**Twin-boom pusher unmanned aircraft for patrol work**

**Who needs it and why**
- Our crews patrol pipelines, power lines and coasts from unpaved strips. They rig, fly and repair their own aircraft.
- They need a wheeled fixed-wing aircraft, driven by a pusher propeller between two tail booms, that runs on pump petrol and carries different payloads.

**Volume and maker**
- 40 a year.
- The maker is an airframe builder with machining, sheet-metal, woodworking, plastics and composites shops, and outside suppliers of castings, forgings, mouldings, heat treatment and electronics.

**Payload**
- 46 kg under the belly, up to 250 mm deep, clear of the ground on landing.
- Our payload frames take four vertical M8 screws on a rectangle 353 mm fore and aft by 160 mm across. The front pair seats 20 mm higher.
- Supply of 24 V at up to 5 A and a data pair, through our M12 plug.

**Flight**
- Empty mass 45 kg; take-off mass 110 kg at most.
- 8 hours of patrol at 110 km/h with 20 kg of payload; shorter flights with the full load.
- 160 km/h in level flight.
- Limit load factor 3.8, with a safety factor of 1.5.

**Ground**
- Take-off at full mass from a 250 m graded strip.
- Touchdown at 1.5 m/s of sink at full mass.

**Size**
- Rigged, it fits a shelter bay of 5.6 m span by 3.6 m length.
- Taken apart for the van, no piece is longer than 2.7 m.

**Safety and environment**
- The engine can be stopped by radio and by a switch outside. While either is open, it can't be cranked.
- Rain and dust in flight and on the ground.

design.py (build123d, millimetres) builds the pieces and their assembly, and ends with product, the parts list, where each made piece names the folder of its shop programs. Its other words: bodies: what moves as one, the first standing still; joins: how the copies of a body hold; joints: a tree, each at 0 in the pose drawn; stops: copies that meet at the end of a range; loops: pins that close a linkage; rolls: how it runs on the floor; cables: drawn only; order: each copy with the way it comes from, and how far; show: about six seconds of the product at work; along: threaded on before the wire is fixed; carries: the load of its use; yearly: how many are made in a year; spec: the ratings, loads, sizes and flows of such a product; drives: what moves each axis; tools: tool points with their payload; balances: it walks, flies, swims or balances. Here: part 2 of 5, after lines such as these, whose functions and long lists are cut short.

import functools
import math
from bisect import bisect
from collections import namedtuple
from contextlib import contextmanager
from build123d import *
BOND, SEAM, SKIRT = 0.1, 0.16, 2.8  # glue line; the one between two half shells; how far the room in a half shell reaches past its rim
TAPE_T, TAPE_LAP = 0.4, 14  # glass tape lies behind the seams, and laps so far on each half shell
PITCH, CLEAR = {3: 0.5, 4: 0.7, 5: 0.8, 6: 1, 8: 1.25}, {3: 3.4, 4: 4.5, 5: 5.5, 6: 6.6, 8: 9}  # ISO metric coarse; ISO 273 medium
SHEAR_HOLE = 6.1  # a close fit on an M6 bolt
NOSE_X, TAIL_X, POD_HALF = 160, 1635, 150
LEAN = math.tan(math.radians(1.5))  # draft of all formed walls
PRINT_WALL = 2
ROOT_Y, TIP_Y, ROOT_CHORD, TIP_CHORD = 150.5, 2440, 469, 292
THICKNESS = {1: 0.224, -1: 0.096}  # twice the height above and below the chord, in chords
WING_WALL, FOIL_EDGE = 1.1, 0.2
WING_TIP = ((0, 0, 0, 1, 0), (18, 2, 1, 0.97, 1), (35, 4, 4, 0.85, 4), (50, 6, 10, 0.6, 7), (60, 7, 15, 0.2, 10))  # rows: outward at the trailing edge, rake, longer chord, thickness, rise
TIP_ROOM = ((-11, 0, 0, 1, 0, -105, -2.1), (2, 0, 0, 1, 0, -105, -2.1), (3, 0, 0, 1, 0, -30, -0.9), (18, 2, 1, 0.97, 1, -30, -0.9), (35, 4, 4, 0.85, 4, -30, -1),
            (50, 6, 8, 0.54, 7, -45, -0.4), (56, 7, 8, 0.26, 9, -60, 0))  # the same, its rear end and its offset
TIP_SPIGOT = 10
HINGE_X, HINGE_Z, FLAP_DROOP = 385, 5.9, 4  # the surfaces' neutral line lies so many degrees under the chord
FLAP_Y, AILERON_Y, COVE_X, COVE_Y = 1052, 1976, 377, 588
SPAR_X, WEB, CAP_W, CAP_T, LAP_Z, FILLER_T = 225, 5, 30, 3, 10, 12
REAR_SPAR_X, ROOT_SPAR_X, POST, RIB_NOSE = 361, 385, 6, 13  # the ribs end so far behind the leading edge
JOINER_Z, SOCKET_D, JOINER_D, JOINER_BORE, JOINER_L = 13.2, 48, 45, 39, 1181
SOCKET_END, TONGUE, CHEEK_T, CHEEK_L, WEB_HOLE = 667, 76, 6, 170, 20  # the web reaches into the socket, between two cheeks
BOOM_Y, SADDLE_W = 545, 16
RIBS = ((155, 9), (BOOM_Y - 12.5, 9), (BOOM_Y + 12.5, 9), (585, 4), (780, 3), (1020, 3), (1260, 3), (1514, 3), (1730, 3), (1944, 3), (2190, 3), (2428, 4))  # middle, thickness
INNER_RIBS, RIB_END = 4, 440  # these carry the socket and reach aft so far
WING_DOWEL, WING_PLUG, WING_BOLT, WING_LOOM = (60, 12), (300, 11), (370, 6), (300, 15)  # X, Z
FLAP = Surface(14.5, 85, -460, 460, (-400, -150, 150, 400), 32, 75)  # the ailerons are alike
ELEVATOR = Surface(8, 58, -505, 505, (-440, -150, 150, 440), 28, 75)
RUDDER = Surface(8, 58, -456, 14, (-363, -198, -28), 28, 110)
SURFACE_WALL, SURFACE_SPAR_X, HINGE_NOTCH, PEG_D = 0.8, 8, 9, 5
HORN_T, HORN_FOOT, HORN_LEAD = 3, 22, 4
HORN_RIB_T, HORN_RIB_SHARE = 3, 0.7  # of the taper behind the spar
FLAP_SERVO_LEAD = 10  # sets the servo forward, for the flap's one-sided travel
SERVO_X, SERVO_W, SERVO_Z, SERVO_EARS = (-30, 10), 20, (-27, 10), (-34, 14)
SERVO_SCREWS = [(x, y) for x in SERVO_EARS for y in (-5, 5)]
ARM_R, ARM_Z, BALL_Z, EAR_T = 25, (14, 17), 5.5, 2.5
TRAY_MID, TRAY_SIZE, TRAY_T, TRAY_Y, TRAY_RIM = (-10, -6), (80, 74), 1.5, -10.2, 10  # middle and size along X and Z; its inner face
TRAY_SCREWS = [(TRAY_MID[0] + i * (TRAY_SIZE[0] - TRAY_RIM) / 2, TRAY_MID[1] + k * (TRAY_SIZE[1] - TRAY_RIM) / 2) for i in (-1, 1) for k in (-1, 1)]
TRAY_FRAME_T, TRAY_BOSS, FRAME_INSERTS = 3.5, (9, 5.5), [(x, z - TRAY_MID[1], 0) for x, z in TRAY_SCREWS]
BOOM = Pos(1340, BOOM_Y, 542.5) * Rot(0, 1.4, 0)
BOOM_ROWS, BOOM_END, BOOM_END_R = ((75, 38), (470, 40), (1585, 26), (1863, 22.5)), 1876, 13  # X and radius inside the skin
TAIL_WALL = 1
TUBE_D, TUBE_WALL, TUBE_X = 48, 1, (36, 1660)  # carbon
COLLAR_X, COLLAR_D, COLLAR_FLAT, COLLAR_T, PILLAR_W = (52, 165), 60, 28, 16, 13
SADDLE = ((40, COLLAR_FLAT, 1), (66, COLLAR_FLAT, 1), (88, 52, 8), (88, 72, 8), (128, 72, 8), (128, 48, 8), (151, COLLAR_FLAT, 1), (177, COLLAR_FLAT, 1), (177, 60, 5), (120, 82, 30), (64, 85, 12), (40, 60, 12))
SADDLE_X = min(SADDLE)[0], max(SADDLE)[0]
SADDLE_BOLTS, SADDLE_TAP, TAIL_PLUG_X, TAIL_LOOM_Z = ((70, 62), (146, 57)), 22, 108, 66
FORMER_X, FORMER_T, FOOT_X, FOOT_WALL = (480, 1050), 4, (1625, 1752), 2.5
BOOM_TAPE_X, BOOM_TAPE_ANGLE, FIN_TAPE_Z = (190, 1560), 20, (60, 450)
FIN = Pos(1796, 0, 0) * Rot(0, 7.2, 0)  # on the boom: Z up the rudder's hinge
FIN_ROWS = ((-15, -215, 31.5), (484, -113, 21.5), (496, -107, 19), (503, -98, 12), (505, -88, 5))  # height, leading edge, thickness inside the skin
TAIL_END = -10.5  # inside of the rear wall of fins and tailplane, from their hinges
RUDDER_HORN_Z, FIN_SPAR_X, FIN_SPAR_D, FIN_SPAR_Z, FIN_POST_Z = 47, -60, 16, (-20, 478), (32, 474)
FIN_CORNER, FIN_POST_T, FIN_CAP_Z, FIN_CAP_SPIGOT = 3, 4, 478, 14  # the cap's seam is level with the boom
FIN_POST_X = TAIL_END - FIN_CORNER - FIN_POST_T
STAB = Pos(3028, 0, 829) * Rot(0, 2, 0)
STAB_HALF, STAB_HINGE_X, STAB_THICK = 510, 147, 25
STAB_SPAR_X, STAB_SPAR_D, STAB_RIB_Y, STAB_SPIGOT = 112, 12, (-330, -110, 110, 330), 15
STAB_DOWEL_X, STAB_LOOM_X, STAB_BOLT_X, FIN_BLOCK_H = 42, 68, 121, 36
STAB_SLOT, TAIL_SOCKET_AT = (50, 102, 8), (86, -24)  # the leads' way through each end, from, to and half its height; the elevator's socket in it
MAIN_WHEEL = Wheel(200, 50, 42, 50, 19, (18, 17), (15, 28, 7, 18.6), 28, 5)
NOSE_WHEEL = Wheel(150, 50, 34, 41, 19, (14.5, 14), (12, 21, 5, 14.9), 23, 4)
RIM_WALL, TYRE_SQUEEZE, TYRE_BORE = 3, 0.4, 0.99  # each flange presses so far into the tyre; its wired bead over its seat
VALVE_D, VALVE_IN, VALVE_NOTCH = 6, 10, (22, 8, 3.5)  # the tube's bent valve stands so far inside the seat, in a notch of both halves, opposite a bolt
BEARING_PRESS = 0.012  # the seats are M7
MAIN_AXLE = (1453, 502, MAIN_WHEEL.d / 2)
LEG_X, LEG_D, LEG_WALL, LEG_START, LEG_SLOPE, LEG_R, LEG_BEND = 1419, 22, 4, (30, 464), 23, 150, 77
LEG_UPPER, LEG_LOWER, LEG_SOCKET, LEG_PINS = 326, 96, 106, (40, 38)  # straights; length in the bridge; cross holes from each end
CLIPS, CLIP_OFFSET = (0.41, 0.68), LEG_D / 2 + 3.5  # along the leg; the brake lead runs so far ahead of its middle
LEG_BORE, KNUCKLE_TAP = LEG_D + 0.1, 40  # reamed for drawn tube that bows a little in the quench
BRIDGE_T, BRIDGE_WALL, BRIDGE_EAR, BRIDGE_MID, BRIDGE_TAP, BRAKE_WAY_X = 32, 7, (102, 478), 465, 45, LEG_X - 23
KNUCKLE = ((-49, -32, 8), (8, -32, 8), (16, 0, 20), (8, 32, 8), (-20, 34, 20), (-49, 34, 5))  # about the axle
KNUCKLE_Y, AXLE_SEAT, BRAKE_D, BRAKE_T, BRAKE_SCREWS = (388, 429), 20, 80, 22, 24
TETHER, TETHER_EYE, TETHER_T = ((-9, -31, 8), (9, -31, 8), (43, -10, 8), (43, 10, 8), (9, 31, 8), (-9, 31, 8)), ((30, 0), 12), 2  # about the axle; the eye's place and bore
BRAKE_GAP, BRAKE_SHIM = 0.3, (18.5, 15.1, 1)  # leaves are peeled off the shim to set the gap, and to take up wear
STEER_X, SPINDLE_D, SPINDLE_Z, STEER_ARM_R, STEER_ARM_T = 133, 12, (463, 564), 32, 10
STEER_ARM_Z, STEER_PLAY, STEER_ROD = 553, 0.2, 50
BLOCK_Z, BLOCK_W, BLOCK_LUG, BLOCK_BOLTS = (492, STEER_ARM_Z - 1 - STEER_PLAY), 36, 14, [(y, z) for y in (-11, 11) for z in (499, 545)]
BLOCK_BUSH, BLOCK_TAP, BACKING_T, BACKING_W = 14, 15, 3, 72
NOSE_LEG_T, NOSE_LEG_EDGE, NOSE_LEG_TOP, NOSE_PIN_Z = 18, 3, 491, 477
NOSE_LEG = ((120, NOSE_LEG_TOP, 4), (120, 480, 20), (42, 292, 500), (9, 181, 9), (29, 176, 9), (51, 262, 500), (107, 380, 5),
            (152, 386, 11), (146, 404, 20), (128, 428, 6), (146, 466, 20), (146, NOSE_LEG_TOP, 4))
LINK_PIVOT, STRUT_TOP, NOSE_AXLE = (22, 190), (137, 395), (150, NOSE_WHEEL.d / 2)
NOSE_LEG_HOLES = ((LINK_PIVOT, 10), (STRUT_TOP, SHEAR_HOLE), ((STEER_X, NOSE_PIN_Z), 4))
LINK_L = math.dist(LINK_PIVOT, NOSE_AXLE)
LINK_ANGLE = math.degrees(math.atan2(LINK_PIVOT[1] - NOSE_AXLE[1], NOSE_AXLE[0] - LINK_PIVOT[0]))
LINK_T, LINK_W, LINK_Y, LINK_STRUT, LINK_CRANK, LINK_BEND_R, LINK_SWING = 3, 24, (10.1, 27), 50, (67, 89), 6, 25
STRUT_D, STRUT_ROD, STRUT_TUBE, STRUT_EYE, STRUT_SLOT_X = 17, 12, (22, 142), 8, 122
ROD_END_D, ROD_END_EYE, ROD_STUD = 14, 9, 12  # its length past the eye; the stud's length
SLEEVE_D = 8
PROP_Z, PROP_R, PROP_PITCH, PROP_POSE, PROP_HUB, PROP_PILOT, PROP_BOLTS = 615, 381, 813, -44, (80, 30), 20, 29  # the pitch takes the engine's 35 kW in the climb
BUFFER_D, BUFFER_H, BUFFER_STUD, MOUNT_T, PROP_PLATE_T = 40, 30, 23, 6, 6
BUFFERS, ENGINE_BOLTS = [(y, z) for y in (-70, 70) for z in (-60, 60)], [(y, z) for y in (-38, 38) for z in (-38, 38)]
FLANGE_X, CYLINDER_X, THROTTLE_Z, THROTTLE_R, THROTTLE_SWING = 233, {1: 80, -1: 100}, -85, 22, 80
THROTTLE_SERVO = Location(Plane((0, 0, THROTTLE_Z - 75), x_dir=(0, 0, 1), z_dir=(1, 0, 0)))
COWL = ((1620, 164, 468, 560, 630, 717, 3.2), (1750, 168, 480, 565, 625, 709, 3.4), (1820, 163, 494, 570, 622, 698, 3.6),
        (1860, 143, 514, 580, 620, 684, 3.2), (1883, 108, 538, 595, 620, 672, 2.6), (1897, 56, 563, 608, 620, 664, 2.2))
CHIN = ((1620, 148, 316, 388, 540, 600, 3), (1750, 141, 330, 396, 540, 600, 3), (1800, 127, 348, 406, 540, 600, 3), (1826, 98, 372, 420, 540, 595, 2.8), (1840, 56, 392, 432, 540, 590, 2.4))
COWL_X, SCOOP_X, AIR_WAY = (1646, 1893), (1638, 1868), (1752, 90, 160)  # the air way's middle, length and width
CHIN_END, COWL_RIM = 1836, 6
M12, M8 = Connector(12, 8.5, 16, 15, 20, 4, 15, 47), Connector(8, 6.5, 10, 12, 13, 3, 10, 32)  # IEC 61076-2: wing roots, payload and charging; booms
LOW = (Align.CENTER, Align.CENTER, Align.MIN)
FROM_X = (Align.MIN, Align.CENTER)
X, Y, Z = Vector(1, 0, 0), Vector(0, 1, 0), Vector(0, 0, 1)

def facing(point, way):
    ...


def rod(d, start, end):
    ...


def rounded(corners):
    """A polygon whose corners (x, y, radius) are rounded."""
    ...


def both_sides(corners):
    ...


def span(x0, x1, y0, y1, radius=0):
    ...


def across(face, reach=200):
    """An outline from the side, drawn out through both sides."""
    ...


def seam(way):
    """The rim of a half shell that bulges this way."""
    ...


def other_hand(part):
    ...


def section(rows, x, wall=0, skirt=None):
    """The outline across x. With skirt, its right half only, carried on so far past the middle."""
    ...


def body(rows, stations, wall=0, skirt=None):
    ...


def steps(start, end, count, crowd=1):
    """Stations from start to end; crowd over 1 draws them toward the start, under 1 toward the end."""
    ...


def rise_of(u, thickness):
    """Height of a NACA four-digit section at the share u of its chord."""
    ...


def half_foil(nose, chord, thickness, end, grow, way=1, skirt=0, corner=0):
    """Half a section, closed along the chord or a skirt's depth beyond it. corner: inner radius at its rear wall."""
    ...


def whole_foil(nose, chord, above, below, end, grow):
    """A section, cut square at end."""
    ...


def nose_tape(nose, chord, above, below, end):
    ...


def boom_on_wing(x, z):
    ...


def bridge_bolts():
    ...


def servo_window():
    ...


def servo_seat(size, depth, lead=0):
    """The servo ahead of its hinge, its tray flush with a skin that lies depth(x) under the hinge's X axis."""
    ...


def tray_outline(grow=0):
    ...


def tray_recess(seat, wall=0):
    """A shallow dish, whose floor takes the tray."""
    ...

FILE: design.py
def tray_cuts(seat, wall):
    window = seat * Solid.extrude(Plane.XZ.offset(-TRAY_Y + 1) * tray_outline(-TRAY_RIM), (0, wall + 2, 0))
    return [window, *(seat * rod(CLEAR[3], (x, TRAY_Y - 1, z), (x, TRAY_Y + wall + 1, z)) for x, z in TRAY_SCREWS)]


def make_right_servo_tray():
    with BuildPart() as tray:
        with BuildSketch(Plane.XZ.offset(-TRAY_Y)):
            add(tray_outline())
            add(span(-19.5, 22, ARM_Z[0] - 2, ARM_Z[1] + 2, 2), mode=Mode.SUBTRACT)
            with Locations(*TRAY_SCREWS):
                Circle(1.7, mode=Mode.SUBTRACT)
        extrude(amount=TRAY_T)
        with BuildSketch():  # posts for the servo's ears
            add(span(SERVO_EARS[0] - 4.5, SERVO_EARS[1] + 4.5, TRAY_Y, SERVO_W / 2 - 1))
            add(span(SERVO_X[0] - 0.3, SERVO_X[1] + 0.3, TRAY_Y, SERVO_W), mode=Mode.SUBTRACT)
            with Locations(*SERVO_SCREWS):
                Circle(1.1, mode=Mode.SUBTRACT)
        extrude(amount=-9)
    return tray.part


def make_left_servo_tray():
    return other_hand(make_right_servo_tray())


def make_tray_frame():
    """Bonded behind the skin, with a boss for each insert."""
    with BuildPart() as frame:
        with BuildSketch():
            with Locations((0, -TRAY_MID[1])):
                add(tray_outline(1))
                add(tray_outline(-TRAY_RIM), mode=Mode.SUBTRACT)
        extrude(amount=TRAY_FRAME_T)
        with Locations(*FRAME_INSERTS):
            Cylinder(TRAY_BOSS[0] / 2, TRAY_BOSS[1], align=LOW)
            Cylinder(2, TRAY_BOSS[1], align=LOW, mode=Mode.SUBTRACT)
    return frame.part


def surface_half(size, wall=0, skirt=0):
    """Half a control surface, or with wall the room in it: round nose, flat over the spar, straight taper."""
    r, tail, flat = size.nose - wall, size.chord - wall, SURFACE_SPAR_X + POST
    with BuildPart(mode=Mode.PRIVATE) as half:
        with BuildSketch(Plane.XY.offset(size.start + wall)):
            with BuildLine():
                RadiusArc((-r, 0), (0, r), r)
                Polyline((0, r), (flat, r), (tail, SURFACE_WALL + FOIL_EDGE - wall), *([(tail, -skirt), (-r, -skirt)] if skirt else [(tail, 0)]), (-r, 0))
            make_face()
        extrude(amount=size.end - size.start - 2 * wall, dir=Z)
        for z, way in ((size.start + wall, 1), (size.end - wall, -1)):
            split(bisect_by=Plane((0, 0, z), z_dir=(0, -LEAN, way)))
        if not wall:
            ends = half.faces().sort_by(Axis.Z)
            fillet([edge for edge in ends[0].edges() + ends[-1].edges() if edge.center().Y > 1], SURFACE_WALL)
    return half.part


def surface_cuts(size):
    """Seen from above, in X and Z: a notch at each hinge, then the horn's slot."""
    start = SURFACE_SPAR_X + POST
    notches = [span(-size.nose - 6, SURFACE_SPAR_X - 1, z - HINGE_NOTCH / 2, z + HINGE_NOTCH / 2, 2) for z in size.hinges]
    return [*notches, span(start - 1.7, start + HORN_FOOT + 1.7, -HORN_T / 2 - 0.2, HORN_T / 2 + 0.2, 1.6)]


def surface_shell(size):
    with BuildPart() as shell:
        add(surface_half(size))
        add(surface_half(size, SURFACE_WALL, SKIRT), mode=Mode.SUBTRACT)
        split(bisect_by=seam(Y))
        add([across(cut, 20) for cut in surface_cuts(size)], mode=Mode.SUBTRACT)
    return shell.part


def make_flap_shell():
    return surface_shell(FLAP)


def make_elevator_shell():
    return surface_shell(ELEVATOR)


def make_right_rudder_shell():
    return surface_shell(RUDDER)


def make_left_rudder_shell():
    return other_hand(surface_shell(RUDDER))


def hinge_post(half, start, end, hinges, thickness=POST, windows=()):
    """A strip that takes the hinges' pegs."""
    with BuildPart() as post:
        with BuildSketch(Plane.YZ):
            add(span(-half, half, start, end))
            with Locations(*((0, z) for z in hinges)):
                Circle((PEG_D + BOND) / 2, mode=Mode.SUBTRACT)
            for z in windows:
                with Locations((0, z)):
                    SlotOverall(30, round(half), 90, mode=Mode.SUBTRACT)
        extrude(amount=thickness)
    return post.part


def surface_spar(size, windows=()):
    return hinge_post(size.nose - SURFACE_WALL - BOND / 2, size.start + 2, size.end - 2, size.hinges, windows=windows)


def make_flap_spar():
    return surface_spar(FLAP, [way * z for way in (-1, 1) for z in (55, 100, 205, 252, 298, 345)])  # lightening slots


def make_elevator_spar():
    return surface_spar(ELEVATOR)


def make_rudder_spar():
    return surface_spar(RUDDER)


def horn_rib(size):
    """One on each side of the horn's tab hands its torque to both shells."""
    start, half = SURFACE_SPAR_X + POST, size.nose - SURFACE_WALL
    end, thin = start + (size.chord - SURFACE_WALL - start) * HORN_RIB_SHARE, half - (half - FOIL_EDGE) * HORN_RIB_SHARE
    with BuildPart() as rib:
        with BuildSketch():
            add(rounded([(x, way * (y - BOND / 2), 0) for x, y, way in ((start, half, -1), (end, thin, -1), (end, thin, 1), (start, half, 1))]))
        extrude(amount=HORN_RIB_T / 2, both=True)
    return rib.part


def make_wing_horn_rib():
    return horn_rib(FLAP)


def make_tail_horn_rib():
    return horn_rib(RUDDER)


def horn(size):
    """Its tab passes through both shells behind the spar."""
    start = SURFACE_SPAR_X + POST
    thin = size.nose - (size.nose - 1) * HORN_FOOT / (size.chord - start)
    with BuildPart() as lever:
        with BuildSketch(Plane.XZ):
            add(rounded([(start, size.nose + 1, 1), (start, -size.nose - 3, 3), (HORN_LEAD - 8, -size.horn + 2, 4), (HORN_LEAD - 1, -size.horn - 7, 4),
                         (start + HORN_FOOT, -thin - 6, 6), (start + HORN_FOOT, thin + 1, 1)]))
            with Locations((HORN_LEAD, -size.horn)):
                Circle(1.5, mode=Mode.SUBTRACT)  # M3
        extrude(amount=HORN_T / 2, both=True)
    return lever.part


def make_wing_horn():
    return horn(FLAP)


def make_tail_horn():
    return horn(RUDDER)


# ================================================================ wing
def chord_at(y):
    return ROOT_CHORD + (TIP_CHORD - ROOT_CHORD) * (y - ROOT_Y) / (TIP_Y - ROOT_Y)


def wing_rise(x, y, way):
    """From the chord to the inside of the upper (way 1) or lower skin."""
    chord = chord_at(y)
    return rise_of(1 - (ROOT_CHORD - x) / chord, THICKNESS[way] * chord)


def wing_section(y, end, grow):
    chord = chord_at(y)
    return whole_foil(ROOT_CHORD - chord, chord, THICKNESS[1] * chord, THICKNESS[-1] * chord, end, grow)


def wing_half(way, grow, past=0, skirt=0):
    ends = [(y, chord_at(y)) for y in steps(ROOT_Y - past, TIP_Y + past, 1 if way > 0 else 4)]
    return Solid.make_loft([Plane.XZ.offset(-y) * half_foil(ROOT_CHORD - c, c, THICKNESS[way] * c, ROOT_CHORD, grow, way, skirt) for y, c in ends], way > 0)


def wing_hinge(y):
    return Pos(HINGE_X, y, HINGE_Z) * Rot(90, 0, 0)


def wing_seat(y):
    return servo_seat(FLAP, lambda x: wing_rise(HINGE_X + x, y, -1) + WING_WALL + HINGE_Z, FLAP_SERVO_LEAD * (y == FLAP_Y))


def wing_seats():
    return [wing_hinge(y) * wing_seat(y) for y in (FLAP_Y, AILERON_Y)]


def wing_room(way, depth=SKIRT):
    room = wing_half(way, 0, 10, depth)
    return room if way > 0 else room.cut(*(tray_recess(seat, WING_WALL) for seat in wing_seats()))


def cove():
    return span(COVE_X, ROOT_CHORD + 20, COVE_Y, TIP_Y + 20, 4)


def saddle_window():
    front, back = (boom_on_wing(x, 43)[0] for x in SADDLE_X)
    return span(front - 4, back + 4, BOOM_Y - SADDLE_W / 2 - 0.5, BOOM_Y + SADDLE_W / 2 + 0.5, 3.5)


def make_right_upper_skin():
    with BuildPart() as skin:
        add(wing_half(1, WING_WALL, -BOND))
        add(wing_room(1), mode=Mode.SUBTRACT)
        split(bisect_by=seam(Z))
        extrude(cove(), 60, both=True, mode=Mode.SUBTRACT)
    return skin.part


def make_right_lower_skin():
    with BuildPart() as skin:
        add(wing_half(-1, WING_WALL, -BOND))
        add([tray_recess(seat) for seat in wing_seats()], mode=Mode.SUBTRACT)
        add(wing_room(-1), mode=Mode.SUBTRACT)
        split(bisect_by=seam(-Z))
        extrude([cove(), saddle_window()], 60, both=True, mode=Mode.SUBTRACT)
        add([cut for seat in wing_seats() for cut in tray_cuts(seat, WING_WALL)], mode=Mode.SUBTRACT)
    return skin.part


def make_left_upper_skin():
    return other_hand(make_right_upper_skin())


def make_left_lower_skin():
    return other_hand(make_right_lower_skin())


def make_right_wing_tape():
    ends = [(y, chord_at(y)) for y in (ROOT_Y + 1, TIP_Y - TIP_SPIGOT - 1)]
    with BuildPart() as tape:
        add(Solid.make_loft([Plane.XZ.offset(-y) * nose_tape(ROOT_CHORD - c, c, THICKNESS[1] * c, THICKNESS[-1] * c, ROOT_CHORD) for y, c in ends], True))
    return tape.part


def make_left_wing_tape():
    return other_hand(make_right_wing_tape())


def cap_rise(y, way):
    """From the chord to the inner face of a spar cap, which runs straight from rib to rib."""
    at_ribs = [(at, min(wing_rise(SPAR_X + edge * CAP_W / 2, at, way) for edge in (-1, 1)) - BOND - CAP_T) for at, _ in RIBS]
    k = min(max(bisect([at for at, _ in RIBS], y) - 1, 0), len(RIBS) - 2)
    (y0, z0), (y1, z1) = at_ribs[k : k + 2]
    return z0 + (z1 - z0) * (y - y0) / (y1 - y0)


def rib_face(number, way):
    return RIBS[number][0] + way * RIBS[number][1] / 2


def make_rib(number):
    y, thickness = RIBS[number]
    inner, nose = number < INNER_RIBS, ROOT_CHORD - chord_at(y)
    holes = [((SPAR_X, JOINER_Z), SOCKET_D + BOND)] if inner else [(WING_LOOM, 18)]
    if number == 0:
        holes += [(WING_DOWEL, 12), (WING_PLUG, M12.body + BOND), (WING_BOLT, 8)]
    elif inner:
        holes += [(boom_on_wing(TAIL_PLUG_X, TAIL_LOOM_Z), 18)]
        holes += [(boom_on_wing(*bolt), CLEAR[5]) for bolt in SADDLE_BOLTS if number < INNER_RIBS - 1]
    front = SPAR_X + CAP_W / 2 + 1 if number == INNER_RIBS - 1 else nose + RIB_NOSE  # the last inner rib only lies behind the socket
    for x in range(SPAR_X - 65, round(front) + (87 if number == 0 else 28), -52):  # lightening holes
        top, foot = wing_rise(x, y, 1), wing_rise(x, y, -1)
        holes.append(((x, (top - foot) / 2), min(round(top + foot) - 24, 40)))
    with BuildPart() as rib:
        with BuildSketch(Plane.XZ):
            add(Face(wing_section(y + thickness / 2, RIB_END if inner else REAR_SPAR_X, -BOND / 2)))
            add(span(-10, front, -80, 80), mode=Mode.SUBTRACT)
            add([span(SPAR_X - CAP_W / 2 - BOND, SPAR_X + CAP_W / 2 + BOND, way * (cap_rise(y, way) - BOND), way * 60) for way in (1, -1)], mode=Mode.SUBTRACT)
            if not inner and number < len(RIBS) - 1:  # half lap over the web
                add(span(SPAR_X - WEB / 2 - BOND, SPAR_X + WEB / 2 + BOND, -60, LAP_Z), mode=Mode.SUBTRACT)
            for spot, d in holes:
                with Locations(spot):
                    Circle(d / 2, mode=Mode.SUBTRACT)
        extrude(amount=thickness / 2, both=True)
    return rib.part


def cap_line(start, end, way, out):
    return [(y, way * (cap_rise(y, way) + out)) for y in (start, *(at for at, _ in RIBS if start + 5 < at < end - 5), end)]


def spar_strip(points, thickness, slots=()):
    """A flat member of the main spar: X runs along the span, Y across the spar."""
    with BuildPart() as strip:
        with BuildSketch(Plane.XZ):
            add(rounded([(*point, 0) for point in points]))
            for slot in slots:
                add(slot, mode=Mode.SUBTRACT)
        extrude(amount=thickness / 2, both=True)
    return strip.part


def socket_chord(offset):
    """Half the height that the socket's bore has so far from its middle."""
    return math.floor(10 * math.sqrt((JOINER_D / 2) ** 2 - offset**2)) / 10


def make_spar_web():
    """Its tongue is potted in the socket, and hands the outer wing's shear to the joiner."""
    start, end = SOCKET_END + BOND, rib_face(-1, -1)
    laps = [span(y - t / 2 - BOND, y + t / 2 + BOND, LAP_Z, 60) for y, t in RIBS[INNER_RIBS:-1]]
    tongue = [(y, JOINER_Z + way * socket_chord(WEB / 2)) for y, way in ((start, 1), (start - TONGUE, 1), (start - TONGUE, -1), (start, -1))]
    bays = [steps(a, b, 5)[1:-1] for (a, _), (b, _) in zip(RIBS[INNER_RIBS + 2 :], RIBS[INNER_RIBS + 3 :])]  # lightening holes, where the shear has fallen to half
    holes = [Pos(y, (cap_rise(y, 1) - cap_rise(y, -1)) / 2) * Face(Wire.make_circle(WEB_HOLE / 2)) for bay in bays for y in bay]
    return spar_strip(cap_line(start, end, -1, -BOND / 2) + cap_line(start, end, 1, -BOND / 2)[::-1] + tongue, WEB, laps + holes)


def make_spar_cheek():
    """One on each side of the web, over its tongue and as far again beyond the socket."""
    start, half = SOCKET_END + BOND - TONGUE, socket_chord(WEB / 2 + CHEEK_T + BOND)
    edge = [(start, half), (start + CHEEK_L - 50, half), (start + CHEEK_L, half / 2)]
    return spar_strip([(y, JOINER_Z - z) for y, z in edge] + [(y, JOINER_Z + z) for y, z in edge[::-1]], CHEEK_T)


def spar_cap(way):
    start, end = rib_face(0, -1), rib_face(-1, 1)
    return spar_strip(cap_line(start, end, way, 0) + cap_line(start, end, way, CAP_T)[::-1], CAP_W)


def make_upper_spar_cap():
    return spar_cap(1)


def make_lower_spar_cap():
    return spar_cap(-1)


def socket_filler(way, start=None, end=None):
    """Carries shear from the socket to a cap."""
    start, end, seat = start or rib_face(0, 1) + BOND, end or rib_face(1, -1) - BOND, JOINER_Z + way * SOCKET_D / 2
    return spar_strip([(end, seat), (start, seat), *cap_line(start, end, way, -BOND / 2)], FILLER_T)


def make_upper_filler():
    return socket_filler(1)


def make_lower_filler():
    return socket_filler(-1)


def make_upper_outer_filler():
    return socket_filler(1, rib_face(2, 1) + BOND, SOCKET_END)


def make_lower_outer_filler():
    return socket_filler(-1, rib_face(2, 1) + BOND, SOCKET_END)


def make_root_spar():
    """Closes the box between the boom and the root."""
    ends = rib_face(0, 1) + BOND / 2, rib_face(1, -1) - BOND / 2
    edges = [[(y, way * (wing_rise(ROOT_SPAR_X + POST, y, way) - BOND)) for y in ends] for way in (-1, 1)]
    return spar_strip(edges[0] + edges[1][::-1], POST)


def make_rear_spar():
    start, end, back = rib_face(INNER_RIBS - 1, 1), rib_face(-1, 1), REAR_SPAR_X + POST
    edges = [[(y, way * (wing_rise(back, y, way) - BOND)) for y in steps(start, end, 4)] for way in (-1, 1)]
    holes = [Face(Wire.make_circle((PEG_D + BOND) / 2, Plane((y + z, HINGE_Z)))) for y in (FLAP_Y, AILERON_Y) for z in FLAP.hinges]
    return spar_strip(edges[0] + edges[1][::-1], POST, holes)


def tip_section(out, rake, longer, share, rise, end=0, grow=WING_WALL):
    chord = chord_at(TIP_Y + out) + longer
    outline = whole_foil(-chord, chord, THICKNESS[1] * chord * share, THICKNESS[-1] * chord * share, end, grow)
    return Pos(ROOT_CHORD, TIP_Y + out, rise) * Rot(0, 0, -rake) * (Plane.XZ * outline)


def make_right_wing_tip():
    with BuildPart() as tip:
        add(Solid.make_loft([tip_section(*row) for row in WING_TIP]))
        extrude(Face(Plane.XZ.offset(-TIP_Y) * wing_section(TIP_Y, REAR_SPAR_X + POST, -BOND)), TIP_SPIGOT, dir=-Y)
        add(Solid.make_loft([tip_section(*row) for row in TIP_ROOM], True), mode=Mode.SUBTRACT)
    return tip.part


def make_left_wing_tip():
    return other_hand(make_right_wing_tip())


def make_boom_saddle():
    with BuildPart() as saddle:
        with BuildSketch(Plane.XZ):
            add(rounded(SADDLE))
            with Locations(*SADDLE_BOLTS):
                Circle(CLEAR[5] / 2, mode=Mode.SUBTRACT)
        extrude(amount=SADDLE_W / 2, both=True)
        add([tapped(6, (x, 0, COLLAR_FLAT), Z, SADDLE_TAP) for x in COLLAR_X], mode=Mode.SUBTRACT)
    return saddle.part


def tapped(d, mouth, way, depth, thread=None):
    """A blind hole, threaded at its major diameter, that ends in the drill's point."""
    core = d - PITCH[d]
    thread = thread or depth - 3 * PITCH[d]
    with BuildPart(mode=Mode.PRIVATE) as hole:
        with BuildSketch(Plane.XZ):
            Polygon((0, 0), (d / 2, 0), (d / 2, thread), (core / 2, thread), (core / 2, depth), (0, depth + 0.3 * core), align=None)
        revolve(axis=Axis.Z)
    return facing(mouth, way) * hole.part


# ================================================================ booms, fins and tailplane
def boom_radius(x):
    k = min(max(bisect([row[0] for row in BOOM_ROWS], x) - 1, 0), len(BOOM_ROWS) - 2)
    (x0, r0), (x1, r1) = BOOM_ROWS[k : k + 2]
    return r0 + (r1 - r0) * (x - x0) / (x1 - x0)


def boom_profile(grow):
    (x, r), (tail_x, tail_r) = BOOM_ROWS[0], BOOM_ROWS[-1]
    with BuildSketch(mode=Mode.PRIVATE) as profile:
        with BuildLine():
            add(Edge.make_ellipse(x + grow, r + grow, Plane((x, 0, 0)), 90, 180))
            Polyline(*((at, radius + grow) for at, radius in BOOM_ROWS))
            RadiusArc((tail_x, tail_r + grow), (BOOM_END + grow, tail_r - BOOM_END_R), BOOM_END_R + grow)
            Polyline((BOOM_END + grow, tail_r - BOOM_END_R), (BOOM_END + grow, 0), (-grow, 0))
        make_face()
    return profile.face()


def boom_half(grow):
    return Solid.revolve(Plane.XZ * boom_profile(grow), -180, Axis.X)


def fin_row(height):
    (z0, nose0, thick0), (z1, nose1, thick1) = FIN_ROWS[:2]
    share = (height - z0) / (z1 - z0)
    return nose0 + (nose1 - nose0) * share, thick0 + (thick1 - thick0) * share


def fin_rise(x, height):
    nose, thickness = fin_row(height)
    return rise_of((x - nose) / (RUDDER.chord - nose), thickness)


def fin_loft(rows, grow, skirt=0):
    """Half a fin, toward +Y."""
    return FIN * Solid.make_loft([Plane.XY.offset(z) * half_foil(nose, RUDDER.chord - nose, thickness, TAIL_END, grow, 1, skirt, min(FIN_CORNER, thickness / 5)) for z, nose, thickness in rows], True)


def fin_half(grow, skirt=0):
    return fin_loft([(z, *fin_row(z)) for z in (FIN_ROWS[0][0], FIN_ROWS[-1][0])], grow, skirt)


def fin_top(start, end):
    return across(span(TUBE_X[1], BOOM_END + 50, start, end), 30)


def whole_fin(grow, end):
    return FIN * Solid.make_loft([Plane.XY.offset(z) * whole_foil(nose, RUDDER.chord - nose, thickness, thickness, end, grow) for z, nose, thickness in FIN_ROWS[:2]], True)


RUDDER_HINGE = FIN * Pos(0, 0, RUDDER_HORN_Z) * Rot(180, 0, 0)
STAB_ON_BOOM = BOOM.inverse() * STAB * Pos(0, BOOM_Y, 0)


def rudder_seat():
    return servo_seat(RUDDER, lambda x: fin_rise(x, RUDDER_HORN_Z + 35) + TAIL_WALL)


def tail_room(outer, depth=SKIRT):
    skirt = Solid.make_loft([Plane.XZ.offset(y) * boom_profile(y * LEAN).outer_wire() for y in (0, depth)], True)
    fin = fin_half(0, depth)
    return boom_half(0).fuse(skirt, skirt.mirror(Plane.XY), fin - tray_recess(RUDDER_HINGE * rudder_seat(), TAIL_WALL) if outer else fin)


def tail_notches():
    """From the side: the saddle's way, and the ways to both boom bolts."""
    saddle = span(SADDLE_X[0] - 4, SADDLE_X[1] + 4, 32, 60, 3.5)
    bolts = [span(x - 8, x + 8, -60, -depth, 3.5) for x, depth in zip(COLLAR_X, (33, 36))]
    return [saddle, *bolts]


def peg_holes(hinge, size):
    return [hinge * rod(PEG_D + 1, (TAIL_END - 2, 0, z), (TAIL_END + 3, 0, z)) for z in size.hinges]


def fin_holes(outer):
    """X on the tailplane's chord, and diameter."""
    return [(STAB_BOLT_X, 11)] if outer else [(STAB_BOLT_X, 6), (STAB_DOWEL_X, 7), (STAB_LOOM_X, 13)]


def tail_shell(outer):
    """Half a boom with half its fin, toward +Y."""
    seat = RUDDER_HINGE * rudder_seat()
    with BuildPart() as shell:
        add(fin_half(TAIL_WALL))
        add(fin_top(FIN_CAP_Z - BOND, 600), mode=Mode.SUBTRACT)
        if outer:
            add(tray_recess(seat), mode=Mode.SUBTRACT)
        add(boom_half(TAIL_WALL))
        add(tail_room(outer), mode=Mode.SUBTRACT)
        add(across(span(-10, BOOM_END + 10, -50, 600), SEAM / 2), mode=Mode.SUBTRACT)
        add([across(notch, 50) for notch in tail_notches()] + peg_holes(RUDDER_HINGE, RUDDER), mode=Mode.SUBTRACT)
        add([STAB_ON_BOOM * rod(d, (x, 0, 0), (x, 30, 0)) for x, d in fin_holes(outer)], mode=Mode.SUBTRACT)
        if outer:
            add(tray_cuts(seat, TAIL_WALL), mode=Mode.SUBTRACT)
    return shell.part


@functools.cache
def make_right_outer_tail_shell():
    return tail_shell(True)


@functools.cache
def make_left_inner_tail_shell():
    return tail_shell(False)


def make_left_outer_tail_shell():
    return other_hand(make_right_outer_tail_shell())


def make_right_inner_tail_shell():
    return other_hand(make_left_inner_tail_shell())


def make_boom_tube():
    with BuildPart() as tube:
        with BuildSketch(Plane.YZ.offset(TUBE_X[0])):
            Circle(TUBE_D / 2)
            Circle(TUBE_D / 2 - TUBE_WALL, mode=Mode.SUBTRACT)
        extrude(amount=TUBE_X[1] - TUBE_X[0])
        add([rod(CLEAR[6], (x, 0, -TUBE_D), (x, 0, TUBE_D)) for x in COLLAR_X], mode=Mode.SUBTRACT)
        add(rod(M8.body + BOND, (TAIL_PLUG_X, 0, 0), (TAIL_PLUG_X, 0, TUBE_D)), mode=Mode.SUBTRACT)
    return tube.part


def make_boom_collar():
    with BuildPart() as collar:
        with BuildSketch(Plane.YZ):
            Circle(COLLAR_D / 2)
            Rectangle(COLLAR_D, 2 * COLLAR_FLAT, mode=Mode.INTERSECT)
            Circle((TUBE_D + BOND) / 2, mode=Mode.SUBTRACT)
        extrude(amount=COLLAR_T / 2, both=True)
        Cylinder(CLEAR[6] / 2, COLLAR_D, mode=Mode.SUBTRACT)
    return collar.part


def make_tube_pillar():
    """Stands in the tube under each collar, so that the bolt clamps through solid metal."""
    with BuildPart() as pillar:
        with BuildSketch(Plane.YZ):
            Circle((TUBE_D - BOND) / 2 - TUBE_WALL)
            Rectangle(PILLAR_W, TUBE_D, mode=Mode.INTERSECT)
        extrude(amount=COLLAR_T / 2, both=True)
        Cylinder(CLEAR[6] / 2, TUBE_D, mode=Mode.SUBTRACT)
    return pillar.part


def make_boom_former(number):
    radius = round(boom_radius(FORMER_X[number] + FORMER_T) - BOND, 1)
    with BuildPart() as former:
        with BuildSketch(Plane.YZ):
            Circle(radius)
            Rectangle(2 * radius + 2, 2 * round(radius * math.cos(math.radians(BOOM_TAPE_ANGLE)) - 1), mode=Mode.INTERSECT)  # flats under the tapes
            Circle((TUBE_D + BOND) / 2, mode=Mode.SUBTRACT)
        extrude(amount=FORMER_T)
    return former.part


def make_boom_tape():
    stations = (BOOM_TAPE_X[0], BOOM_ROWS[1][0], BOOM_TAPE_X[1])
    with BuildPart() as tape:
        with BuildSketch(Plane.XY.rotated((90 - BOOM_TAPE_ANGLE, 0, 0))):
            Polygon(*((x, boom_radius(x) - BOND - TAPE_T) for x in stations), *((x, boom_radius(x) - BOND) for x in stations[::-1]), align=None)
        revolve(axis=Axis.X, revolution_arc=2 * BOOM_TAPE_ANGLE)
    return tape.part


def make_fin_tape():
    rows = [(z, *fin_row(z)) for z in FIN_TAPE_Z]
    with BuildPart() as tape:
        add(Solid.make_loft([Plane.XY.offset(z) * nose_tape(nose, RUDDER.chord - nose, t, t, TAIL_END - FIN_CORNER) for z, nose, t in rows], True))
    return tape.part


def fin_spar_way():
    return FIN * rod(FIN_SPAR_D + 2 * BOND, (FIN_SPAR_X, 0, FIN_SPAR_Z[0]), (FIN_SPAR_X, 0, FIN_SPAR_Z[1]))


def make_fin_foot():
    """Its spigot is bonded into the boom's tube."""
    (start, end), step, spigot = FOOT_X, TUBE_X[1], TUBE_D / 2 - TUBE_WALL - BOND
    with BuildPart() as foot:
        with BuildSketch():
            Polygon((start, spigot - FOOT_WALL), (step + 58, spigot - FOOT_WALL), (step + 58, 0), (end, 0), *((x, boom_radius(x) - BOND) for x in (end, step)),
                    (step, spigot), (start + 1, spigot), (start, spigot - 1), align=None)
        revolve(axis=Axis.X)
        add(fin_spar_way(), mode=Mode.SUBTRACT)
        with BuildSketch():  # the leads rise into the fin
            add(span(step + 12, step + 44, -8, 8, 5))
        extrude(amount=TUBE_D, mode=Mode.SUBTRACT)
    return foot.part


def make_fin_post():
    half = min(fin_rise(FIN_POST_X + FIN_POST_T, z) for z in FIN_POST_Z) - BOND
    return hinge_post(half, *FIN_POST_Z, [RUDDER_HORN_Z - z for z in RUDDER.hinges], FIN_POST_T)


def make_fin_cap():
    """Its spigot stands in the shells, on the spar's end."""
    low = FIN_CAP_Z - 2 * FIN_CAP_SPIGOT
    half = fin_loft([(low, *fin_row(low)), *FIN_ROWS[1:]], TAIL_WALL) & fin_top(FIN_CAP_Z, 600)
    with BuildPart() as cap:
        add([half, half.mirror(Plane.XZ), whole_fin(-BOND, FIN_POST_X) & fin_top(FIN_CAP_Z - FIN_CAP_SPIGOT, FIN_CAP_Z)])
        add(FIN * rod(FIN_SPAR_D + 2 * BOND, (FIN_SPAR_X, 0, low), (FIN_SPAR_X, 0, FIN_SPAR_Z[1])), mode=Mode.SUBTRACT)
        with BuildSketch(Plane(FIN * Pos(0, 0, low))):  # pockets ahead of the spar and behind it
            add([span(FIN_SPAR_X - 42, FIN_SPAR_X - 11, -6, 6, 4), span(FIN_SPAR_X + 11, FIN_POST_X - 3, -6.5, 6.5, 4)])
        extrude(amount=FIN_ROWS[2][0] - low, mode=Mode.SUBTRACT)
    return cap.part


def make_right_fin_block():
    """Takes the tailplane's dowel and bolt; its origin is the tailplane's nose, in the middle of the fin."""
    here = STAB_ON_BOOM.inverse()
    with BuildPart() as block:
        add(here * whole_fin(-BOND, FIN_POST_X))
        add(across(span(22, 200, -FIN_BLOCK_H / 2, FIN_BLOCK_H / 2), 30), mode=Mode.INTERSECT)
        add([here * fin_spar_way(), across(span(STAB_LOOM_X - 12, STAB_LOOM_X + 12, -30, 7, 5), 30)], mode=Mode.SUBTRACT)
        add([rod(CLEAR[5], (STAB_BOLT_X, -20, 0), (STAB_BOLT_X, 20, 0)), rod(11, (STAB_BOLT_X, 6, 0), (STAB_BOLT_X, 20, 0))], mode=Mode.SUBTRACT)
        add(rod(6.2, (STAB_DOWEL_X, -20, 0), (STAB_DOWEL_X, 4, 0)), mode=Mode.SUBTRACT)
        add([across(span(10, STAB_LOOM_X - 16, way * 8, way * 30, 4), 30) for way in (-1, 1)], mode=Mode.SUBTRACT)  # only a tongue reaches the dowel
    return block.part

def make_left_fin_block():
    return other_hand(make_right_fin_block())


STAB_CHORD, STAB_END = STAB_HINGE_X + ELEVATOR.chord, STAB_HINGE_X + TAIL_END
ELEVATOR_HINGE = Pos(STAB_HINGE_X, 0, 0) * Rot(90, 0, 0)


def stab_half(way, grow, past=0, skirt=0):
    outline = half_foil(0, STAB_CHORD, STAB_THICK, STAB_END, grow, way, skirt)
    return Solid.make_loft([Plane.XZ.offset(y) * outline for y in steps(STAB_HALF + past, -STAB_HALF - past, 4)])


def stab_section(end, grow):
    return Face(whole_foil(0, STAB_CHORD, STAB_THICK, STAB_THICK, end, grow))


def elevator_seat():
    return servo_seat(ELEVATOR, lambda x: rise_of((STAB_HINGE_X + x) / STAB_CHORD, STAB_THICK) + TAIL_WALL)


def stab_room(way, depth=SKIRT):
    room = stab_half(way, 0, 10, depth)
    return room if way > 0 else room - tray_recess(ELEVATOR_HINGE * elevator_seat(), TAIL_WALL)


def stab_skin(way):
    seat = ELEVATOR_HINGE * elevator_seat()
    with BuildPart() as skin:
        add(stab_half(way, TAIL_WALL, -BOND))
        if way < 0:
            add(tray_recess(seat), mode=Mode.SUBTRACT)
        add([stab_room(way), *peg_holes(ELEVATOR_HINGE, ELEVATOR)], mode=Mode.SUBTRACT)
        split(bisect_by=seam(Z * way))
        if way < 0:
            add(tray_cuts(seat, TAIL_WALL), mode=Mode.SUBTRACT)
    return skin.part


def make_upper_tailplane_skin():
    return stab_skin(1)


def make_lower_tailplane_skin():
    return stab_skin(-1)


def make_tailplane_tape():
    with BuildPart() as tape:
        extrude(Plane.XZ * Face(nose_tape(0, STAB_CHORD, STAB_THICK, STAB_THICK, STAB_END)), STAB_HALF - STAB_SPIGOT - 1, both=True)
    return tape.part


def make_tailplane_rib():
    with BuildPart() as rib:
        with BuildSketch(Plane.XZ):
            add(stab_section(STAB_END - POST, -BOND / 2))
            add(span(-10, RIB_NOSE, -30, 30), mode=Mode.SUBTRACT)
            for x, d in ((STAB_SPAR_X, STAB_SPAR_D + BOND), (STAB_LOOM_X, 14), (STAB_DOWEL_X, 14)):
                with Locations((x, 0)):
                    Circle(d / 2, mode=Mode.SUBTRACT)
        extrude(amount=RIBS[-2][1] / 2, both=True)
    return rib.part


def make_tailplane_post():
    half = STAB_HALF - STAB_SPIGOT
    return hinge_post(rise_of(STAB_END / STAB_CHORD, STAB_THICK) - BOND, -half, half, ELEVATOR.hinges)


def make_right_tailplane_end():
    """Fairs the tailplane into the fin; the same origin as the fin block."""
    inner = STAB_HALF - BOOM_Y
    with BuildPart() as end:
        extrude(Plane.XZ * stab_section(STAB_END + TAIL_WALL, TAIL_WALL), -inner, dir=-Y)
        extrude(Plane.XZ.offset(-inner) * stab_section(STAB_END - 0.5, -BOND), STAB_SPIGOT, dir=-Y)
        add(STAB_ON_BOOM.inverse() * whole_fin(TAIL_WALL + BOND, 0), mode=Mode.SUBTRACT)
        add(across(span(-10, 20, -20, 20), 2), mode=Mode.SUBTRACT)
        add(rod(STAB_SPAR_D + 2 * BOND, (STAB_SPAR_X, inner - STAB_SPIGOT, 0), (STAB_SPAR_X, inner + 5, 0)), mode=Mode.SUBTRACT)
        add([rod(6 + BOND, (STAB_DOWEL_X, 0, 0), (STAB_DOWEL_X, -28, 0)), rod(6, (STAB_BOLT_X, 0, 0), (STAB_BOLT_X, -26, 0))], mode=Mode.SUBTRACT)
        add([across(span(*STAB_SLOT[:2], -STAB_SLOT[2], STAB_SLOT[2], 3), 60), across(span(16, STAB_DOWEL_X - 7, -6, 6, 3), 60)], mode=Mode.SUBTRACT)
    return end.part


def make_left_tailplane_end():
    return other_hand(make_right_tailplane_end())


# ================================================================ landing gear
@functools.cache
def leg_path():
    """The middle of the right main leg, in its own plane x = 0."""
    slope, bend = math.radians(LEG_SLOPE), math.radians(LEG_SLOPE + LEG_BEND)
    start = Vector(0, *LEG_START)
    down, hook = Vector(0, math.cos(slope), -math.sin(slope)), Vector(0, math.cos(bend), -math.sin(bend))
    knee = start + down * LEG_UPPER
    ankle = knee + (X.cross(hook) - X.cross(down)) * LEG_R
    return Wire([Edge.make_line(start, knee), Edge.make_tangent_arc(knee, down, ankle), Edge.make_line(ankle, ankle + hook * LEG_LOWER)])


def leg_point(run):
    """So far from the inner end, or if negative from the foot."""
    return leg_path() @ (run / leg_path().length % 1)


def leg_bolt():
    """Under its head, on the bridge's lower face, and the way in which it points."""
    up = X.cross(leg_path() % 0)
    return leg_point(LEG_PINS[0]) - up * (LEG_D / 2 + BRIDGE_WALL), up


def leg_holes():
    return [(leg_point(LEG_PINS[0]), leg_bolt()[1]), (leg_point(-LEG_PINS[1]), X)]


def make_main_leg():
    with BuildPart() as leg:
        with BuildSketch(Plane(leg_path() @ 0, z_dir=leg_path() % 0)):
            Circle(LEG_D / 2)
            Circle(LEG_D / 2 - LEG_WALL, mode=Mode.SUBTRACT)
        sweep(path=leg_path())
        add([rod(SHEAR_HOLE, at - way * LEG_D, at + way * LEG_D) for at, way in leg_holes()], mode=Mode.SUBTRACT)
    return leg.part


def bored(d, floor, way, length):
    """A blind bore from its floor outward, with the drill's point under it."""
    return rod(d, floor, floor + way * length).fuse(Solid.make_cone(d / 2, 0, 0.3 * d, Plane(floor, z_dir=-way)))


def make_gear_bridge():
    """Each leg's bolt goes in from below, through the belly, into a thread above the socket."""
    mouth, down, (head, up) = leg_point(LEG_SOCKET), leg_path() % 0, leg_bolt()
    top, foot, inner = (at + up * way * (LEG_D / 2 + BRIDGE_WALL) for at, way in ((mouth, 1), (mouth, -1), (leg_path() @ 0, -1)))
    y, z = BRIDGE_EAR
    cuts = [bored(LEG_BORE, leg_path() @ 0 - down, down, LEG_SOCKET + 5), tapped(6, head, up, BRIDGE_TAP), rod(SHEAR_HOLE, head, leg_point(LEG_PINS[0]))]
    with BuildPart() as bridge:
        with BuildSketch(Plane.YZ):
            add(rounded(both_sides([(inner.Y, inner.Z, 20), (foot.Y, foot.Z, 4), (top.Y, top.Z, 5), (y + 10, top.Z + 10, 8), (y + 10, z + 10, 9), (y - 10, z + 10, 9), (y - 20, z + 2, 8), (28, 484, 40)])))
            with Locations(*bridge_bolts()):
                Circle(4, mode=Mode.SUBTRACT)  # M8
        extrude(amount=BRIDGE_T / 2, both=True)
        add(cuts + [cut.mirror(Plane.XZ) for cut in cuts], mode=Mode.SUBTRACT)
    return bridge.part


KNUCKLE_ORIGIN = Vector(MAIN_AXLE[0] - LEG_X, 0, MAIN_AXLE[2])


def knuckle_socket():
    """Floor and upward way of the leg's socket, and the mouth of its cross screw."""
    up, pin = -(leg_path() % 1), leg_point(-LEG_PINS[1]) - KNUCKLE_ORIGIN
    return leg_path() @ 1 - KNUCKLE_ORIGIN - up, up, Vector(KNUCKLE[0][0], pin.Y, pin.Z)


def make_right_knuckle():
    floor, up, pin = knuckle_socket()
    with BuildPart() as knuckle:
        with BuildSketch(Plane.XZ.offset(-KNUCKLE_Y[1])):
            add(rounded(KNUCKLE))
            Circle(AXLE_SEAT / 2, mode=Mode.SUBTRACT)
            with Locations((0, -BRAKE_SCREWS), (0, BRAKE_SCREWS)):
                Circle(CLEAR[5] / 2, mode=Mode.SUBTRACT)
        extrude(amount=KNUCKLE_Y[1] - KNUCKLE_Y[0])
        add([bored(LEG_BORE, floor, up, 70), tapped(6, pin, X, KNUCKLE_TAP), rod(SHEAR_HOLE, pin, (floor.X, pin.Y, pin.Z))], mode=Mode.SUBTRACT)
    return knuckle.part


def make_left_knuckle():
    return other_hand(make_right_knuckle())


def make_tether_plate():
    """The axle's screw and the brake's hold it to the knuckle; its eye stands out behind."""
    with BuildPart() as plate:
        with BuildSketch(Plane.XZ):
            add(rounded(TETHER))
            for spot, d in (((0, 0), CLEAR[8]), ((0, -BRAKE_SCREWS), CLEAR[5]), ((0, BRAKE_SCREWS), CLEAR[5]), TETHER_EYE):
                with Locations(spot):
                    Circle(d / 2, mode=Mode.SUBTRACT)
        extrude(amount=TETHER_T / 2, both=True)
    return plate.part


def make_lead_clip():
    with BuildPart() as clip:
        with BuildSketch():
            Circle(LEG_D / 2 + 3)
            with Locations((-CLIP_OFFSET, 0)):
                Circle(4.5)
            with Locations((-CLIP_OFFSET + 1, 0)):
                SlotOverall(6.5, 4.5, mode=Mode.SUBTRACT)
            Circle(LEG_D / 2, mode=Mode.SUBTRACT)
            Rectangle(LEG_D, LEG_D - 3, align=FROM_X, mode=Mode.SUBTRACT)
        extrude(amount=9, both=True)
    return clip.part


def rim_profile(wheel):
    """Radius and height of a rim half as it is turned, before its dish is milled."""
    _, outside, width, _ = wheel.bearing
    top, reach, seat = wheel.half + RIM_WALL, wheel.boss[1], (outside - BEARING_PRESS) / 2
    return [(outside / 2 - 2, 0), (wheel.seat, 0), (wheel.seat, wheel.half), (wheel.flange, wheel.half), (wheel.flange, top), (wheel.seat - RIM_WALL, top),
            (wheel.seat - RIM_WALL, reach), (seat, reach), (seat, reach - width), (outside / 2 - 2, reach - width)]


def rim_holes(wheel):
    """x, y and diameter of its three bolts."""
    return [(wheel.bolts * math.cos(a), wheel.bolts * math.sin(a), wheel.bolt + 0.5) for a in steps(0, 4 * math.pi / 3, 2)]


def valve_notch(wheel):
    length, width, _ = VALVE_NOTCH
    end = VALVE_IN + 5 - wheel.seat
    return span(end - length, end, -width / 2, width / 2, 3.5)


def rim(wheel):
    with BuildPart() as half:
        with BuildSketch(Plane.XZ):
            Polygon(*rim_profile(wheel), align=None)
        revolve(axis=Axis.Z)
        with BuildSketch(Plane.XY.offset(RIM_WALL)):
            Circle(wheel.seat - RIM_WALL)
            Circle(wheel.boss[0], mode=Mode.SUBTRACT)
        extrude(amount=wheel.half, mode=Mode.SUBTRACT)
        add([rod(d, (x, y, 0), (x, y, RIM_WALL)) for x, y, d in rim_holes(wheel)], mode=Mode.SUBTRACT)
        extrude(valve_notch(wheel), VALVE_NOTCH[2], dir=Z, mode=Mode.SUBTRACT)
    return half.part


def make_main_rim():
    return rim(MAIN_WHEEL)


def make_nose_rim():
    return rim(NOSE_WHEEL)


def sleeve(d, bore, length, edge=0.3):
    with BuildPart() as tube:
        Cylinder(d / 2, length, align=LOW)
        if edge:
            chamfer(tube.edges().filter_by(GeomType.CIRCLE), edge)
        if bore:
            Cylinder(bore / 2, length, align=LOW, mode=Mode.SUBTRACT)
    return tube.part


# Turned sleeves: diameter, bore, length
MAIN_SPACER = (18, 15.2, 2 * (MAIN_WHEEL.boss[1] - MAIN_WHEEL.bearing[2]))
NOSE_SPACER = (15, 12.2, 2 * (NOSE_WHEEL.boss[1] - NOSE_WHEEL.bearing[2]))
FORK_SPACER = (15, 12.2, LINK_Y[1] - NOSE_WHEEL.boss[1])
LINK_SLEEVE = (SLEEVE_D - 0.04, 5.2, 2 * LINK_Y[0])
AXLE_CAP = (19, 8.5, 3)
# The same with their chamfers
NOSE_AXLE_SIZE, NOSE_AXLE_TAP = (NOSE_WHEEL.bearing[0] - 0.01, 0, 2 * LINK_Y[1], 0.5), (6, 15)
SPINDLE_SIZE = (SPINDLE_D - 0.03, 0, SPINDLE_Z[1] - SPINDLE_Z[0], 0.5)
PROP_PLATE, PROP_BOLT_HOLE = (PROP_HUB[0] - 2, PROP_PILOT, PROP_PLATE_T, 0.5), 8.5
AXLE_JOURNAL, AXLE_SHANK = MAIN_WHEEL.bearing[0] - 0.01, AXLE_SEAT - 0.01
# Main axle: y of its inner end, both shoulders and its outer end; the collar's diameter
AXLE_Y, AXLE_COLLAR, AXLE_TAP = (KNUCKLE_Y[0] + 0.5, KNUCKLE_Y[1], MAIN_AXLE[1] - MAIN_WHEEL.boss[1] - BRAKE_SHIM[2], MAIN_AXLE[1] + MAIN_WHEEL.boss[1] - 0.5), 23, 20


def make_main_spacer():
    return sleeve(*MAIN_SPACER)


def make_nose_spacer():
    return sleeve(*NOSE_SPACER)


def make_fork_spacer():
    return sleeve(*FORK_SPACER)


def make_link_sleeve():
    return sleeve(*LINK_SLEEVE)


def make_axle_cap():
    return sleeve(*AXLE_CAP)


def make_main_axle():
    start, inner, outer, end = (y - AXLE_Y[0] for y in AXLE_Y)
    with BuildPart() as axle:
        add([sleeve(AXLE_JOURNAL, 0, end, 0.5), sleeve(AXLE_SHANK, 0, outer - 1, 0.5)])
        add(Pos(0, 0, inner) * sleeve(AXLE_COLLAR, 0, outer - inner))
        add([tapped(8, (0, 0, start), Z, AXLE_TAP), tapped(8, (0, 0, end), -Z, AXLE_TAP)], mode=Mode.SUBTRACT)
    return axle.part


def make_nose_axle():
    with BuildPart() as axle:
        add(sleeve(*NOSE_AXLE_SIZE))
        add([tapped(NOSE_AXLE_TAP[0], end, way, NOSE_AXLE_TAP[1]) for end, way in ((Z * 0, Z), (Z * NOSE_AXLE_SIZE[2], -Z))], mode=Mode.SUBTRACT)
    return axle.part


SPINDLE_PINS = (NOSE_PIN_Z - SPINDLE_Z[0], STEER_ARM_Z + STEER_ARM_T / 2 - SPINDLE_Z[0])


def make_spindle():
    with BuildPart() as spindle:
        add(sleeve(*SPINDLE_SIZE))
        add([rod(4, Z * z - Y * SPINDLE_D, Z * z + Y * SPINDLE_D) for z in SPINDLE_PINS], mode=Mode.SUBTRACT)
    return spindle.part


def make_steering_block():
    (foot, top), front, web = BLOCK_Z, STEER_X - 13, NOSE_X - 14
    with BuildPart() as block:
        with BuildSketch(Plane.XZ):
            add(rounded([(front, foot, 1), (NOSE_X, foot, 1), (NOSE_X, top, 1), (front, top, 1), (front, top - BLOCK_LUG, 1), (web, top - BLOCK_LUG, 7),
                         (web, foot + BLOCK_LUG, 7), (front, foot + BLOCK_LUG, 1)]))
        extrude(amount=BLOCK_W / 2, both=True)
        add(rod(BLOCK_BUSH, (STEER_X, 0, foot), (STEER_X, 0, top)), mode=Mode.SUBTRACT)  # seats of the bushes, H7
        add([tapped(6, (NOSE_X, y, z), -X, BLOCK_TAP) for y, z in BLOCK_BOLTS], mode=Mode.SUBTRACT)
    return block.part


def make_steering_arm():
    with BuildPart() as arm:
        with BuildSketch():
            add(rounded([(-11, -11, 8), (11, -11, 8), (11, 8, 10), (4.5, STEER_ARM_R + 5, 4), (-4.5, STEER_ARM_R + 5, 4), (-11, 8, 10)]))
            Circle(SPINDLE_D / 2, mode=Mode.SUBTRACT)
            with Locations((0, STEER_ARM_R)):
                Circle(1.5, mode=Mode.SUBTRACT)  # M3
        extrude(amount=STEER_ARM_T)
        add(rod(4, (-12, 0, STEER_ARM_T / 2), (12, 0, STEER_ARM_T / 2)), mode=Mode.SUBTRACT)
    return arm.part


def make_nose_leg():
    with BuildPart() as leg:
        with BuildSketch(Plane.XZ):
            add(rounded(NOSE_LEG))
        extrude(amount=NOSE_LEG_T / 2, both=True)
        fillet(leg.faces().filter_by(Axis.Y).edges(), NOSE_LEG_EDGE)
        with BuildSketch(Plane.XZ):
            for spot, d in NOSE_LEG_HOLES:
                with Locations(spot):
                    Circle(d / 2)
        extrude(amount=NOSE_LEG_T, both=True, mode=Mode.SUBTRACT)
        add(strut_slot(), mode=Mode.SUBTRACT)
        add(bored(SPINDLE_D, Vector(STEER_X, 0, SPINDLE_Z[0] - 1), Z, 40), mode=Mode.SUBTRACT)
    return leg.part


def strut_slot():
    with BuildPart(mode=Mode.PRIVATE) as slot:
        with BuildSketch(Plane.YZ.offset(STRUT_SLOT_X)):
            add(span(-STRUT_EYE / 2 - 0.2, STRUT_EYE / 2 + 0.2, 370, 412, 3.5))
        extrude(amount=40)
    return slot.part


def strut_foot(swing=0):
    angle = math.radians(LINK_ANGLE - swing)
    return LINK_PIVOT[0] + LINK_STRUT * math.cos(angle), LINK_PIVOT[1] - LINK_STRUT * math.sin(angle)


STRUT_L = math.dist(STRUT_TOP, strut_foot())
STRUT_STROKE = STRUT_L - math.dist(STRUT_TOP, strut_foot(LINK_SWING))
ROD_END_L = round(STRUT_L - STRUT_TUBE[1] - STRUT_STROKE, 1)


def make_rod_end():
    """Its top face meets the strut's tube at the end of the stroke."""
    with BuildPart() as end:
        add(sleeve(ROD_END_D, 0, ROD_END_L + ROD_END_EYE, 0.5))
        add([tapped(8, (0, 0, 0), Z, AXLE_TAP), rod(SLEEVE_D, (0, -ROD_END_D, ROD_END_L), (0, ROD_END_D, ROD_END_L))], mode=Mode.SUBTRACT)
    return end.part


def link_holes():
    return [(0, 5.2), (LINK_STRUT, 5.2), (LINK_L, 6.4)]


def make_link_plate():
    """X runs from the pivot to the axle; it is cranked toward +Z to pass the tyre."""
    offset_z, (first, second) = LINK_Y[1] - LINK_Y[0], LINK_CRANK
    shift = LINK_T * math.tan(math.atan2(offset_z, second - first) / 2)
    outer = LINK_BEND_R + LINK_T
    with BuildPart() as plate:
        with BuildSketch(Plane.XZ):
            add(rounded([(-LINK_W, 0, 0), (first, 0, outer), (second, offset_z, LINK_BEND_R), (LINK_L + LINK_W, offset_z, 0), (LINK_L + LINK_W, offset_z + LINK_T, 0),
                         (second - shift, offset_z + LINK_T, outer), (first - shift, LINK_T, LINK_BEND_R), (-LINK_W, LINK_T, 0)]))
        extrude(amount=LINK_W, both=True)
        with BuildSketch():
            with Locations((LINK_L / 2, 0)):
                SlotCenterToCenter(LINK_L, LINK_W)
            for x, d in link_holes():
                with Locations((x, 0)):
                    Circle(d / 2, mode=Mode.SUBTRACT)
        extrude(amount=LINK_W, mode=Mode.INTERSECT)
    return plate.part


# ================================================================ engine bay
def make_engine_plate():
    seat = Plane.YZ.location.inverse() * THROTTLE_SERVO
    with BuildPart() as plate:
        with BuildSketch(Plane.YZ):
            add(rounded(both_sides([(20, -204, 10), (20, -100, 15), (90, -80, 20), (90, -42, 18), (56, -12, 15), (56, 12, 15), (90, 42, 18), (90, 82, 20), (48, 78, 20), (20, 56, 30)])))
            Circle(30, mode=Mode.SUBTRACT)
            with Locations(*BUFFERS, *ENGINE_BOLTS):
                Circle(CLEAR[8] / 2, mode=Mode.SUBTRACT)
            with Locations((0, THROTTLE_Z)):
                Circle(11, mode=Mode.SUBTRACT)
            add(seat * servo_window(), mode=Mode.SUBTRACT)
            with Locations(*(seat * Pos(spot) for spot in SERVO_SCREWS)):
                Circle(1.5, mode=Mode.SUBTRACT)  # M3
        extrude(amount=-MOUNT_T)
    return plate.part


def prop_bolts():
    return [(PROP_BOLTS * math.cos(a), PROP_BOLTS * math.sin(a)) for a in steps(0, 5 * math.pi / 3, 5)]


def make_propeller_plate():
    with BuildPart() as plate:
        add(sleeve(*PROP_PLATE))
        with Locations(*prop_bolts()):
            Cylinder(PROP_BOLT_HOLE / 2, PROP_PLATE_T, align=LOW, mode=Mode.SUBTRACT)
    return plate.part


def cowl_body(wall=0, ahead=0, short=0):
    return body(COWL, steps(COWL_X[0] - ahead, COWL_X[1] - short, 14, 0.6), wall)


def chin_body(wall=0, ahead=0, short=0):
    return body(CHIN, steps(COWL_X[0] - ahead, CHIN_END - short, 12, 0.6), wall)


def cowl_flange():
    # stiffens the front edge
    with BuildPart(mode=Mode.PRIVATE) as flange:
        with BuildSketch(Plane.YZ.offset(COWL_X[0])):
            for wall, mode in ((PRINT_WALL / 2, Mode.ADD), (COWL_RIM + 1, Mode.SUBTRACT)):
                for rows in (COWL, CHIN):
                    add(Plane.YZ.offset(COWL_X[0]).to_local_coords(Face(section(rows, COWL_X[0], wall))), mode=mode)
        extrude(amount=COWL_RIM, dir=X)
    return flange.part


def air_way():
    middle, length, width = AIR_WAY
    return Solid.extrude(Plane.XY.offset(PROP_Z + 50) * span(middle - length / 2, middle + length / 2, -width / 2, width / 2, 25), Z * 52)
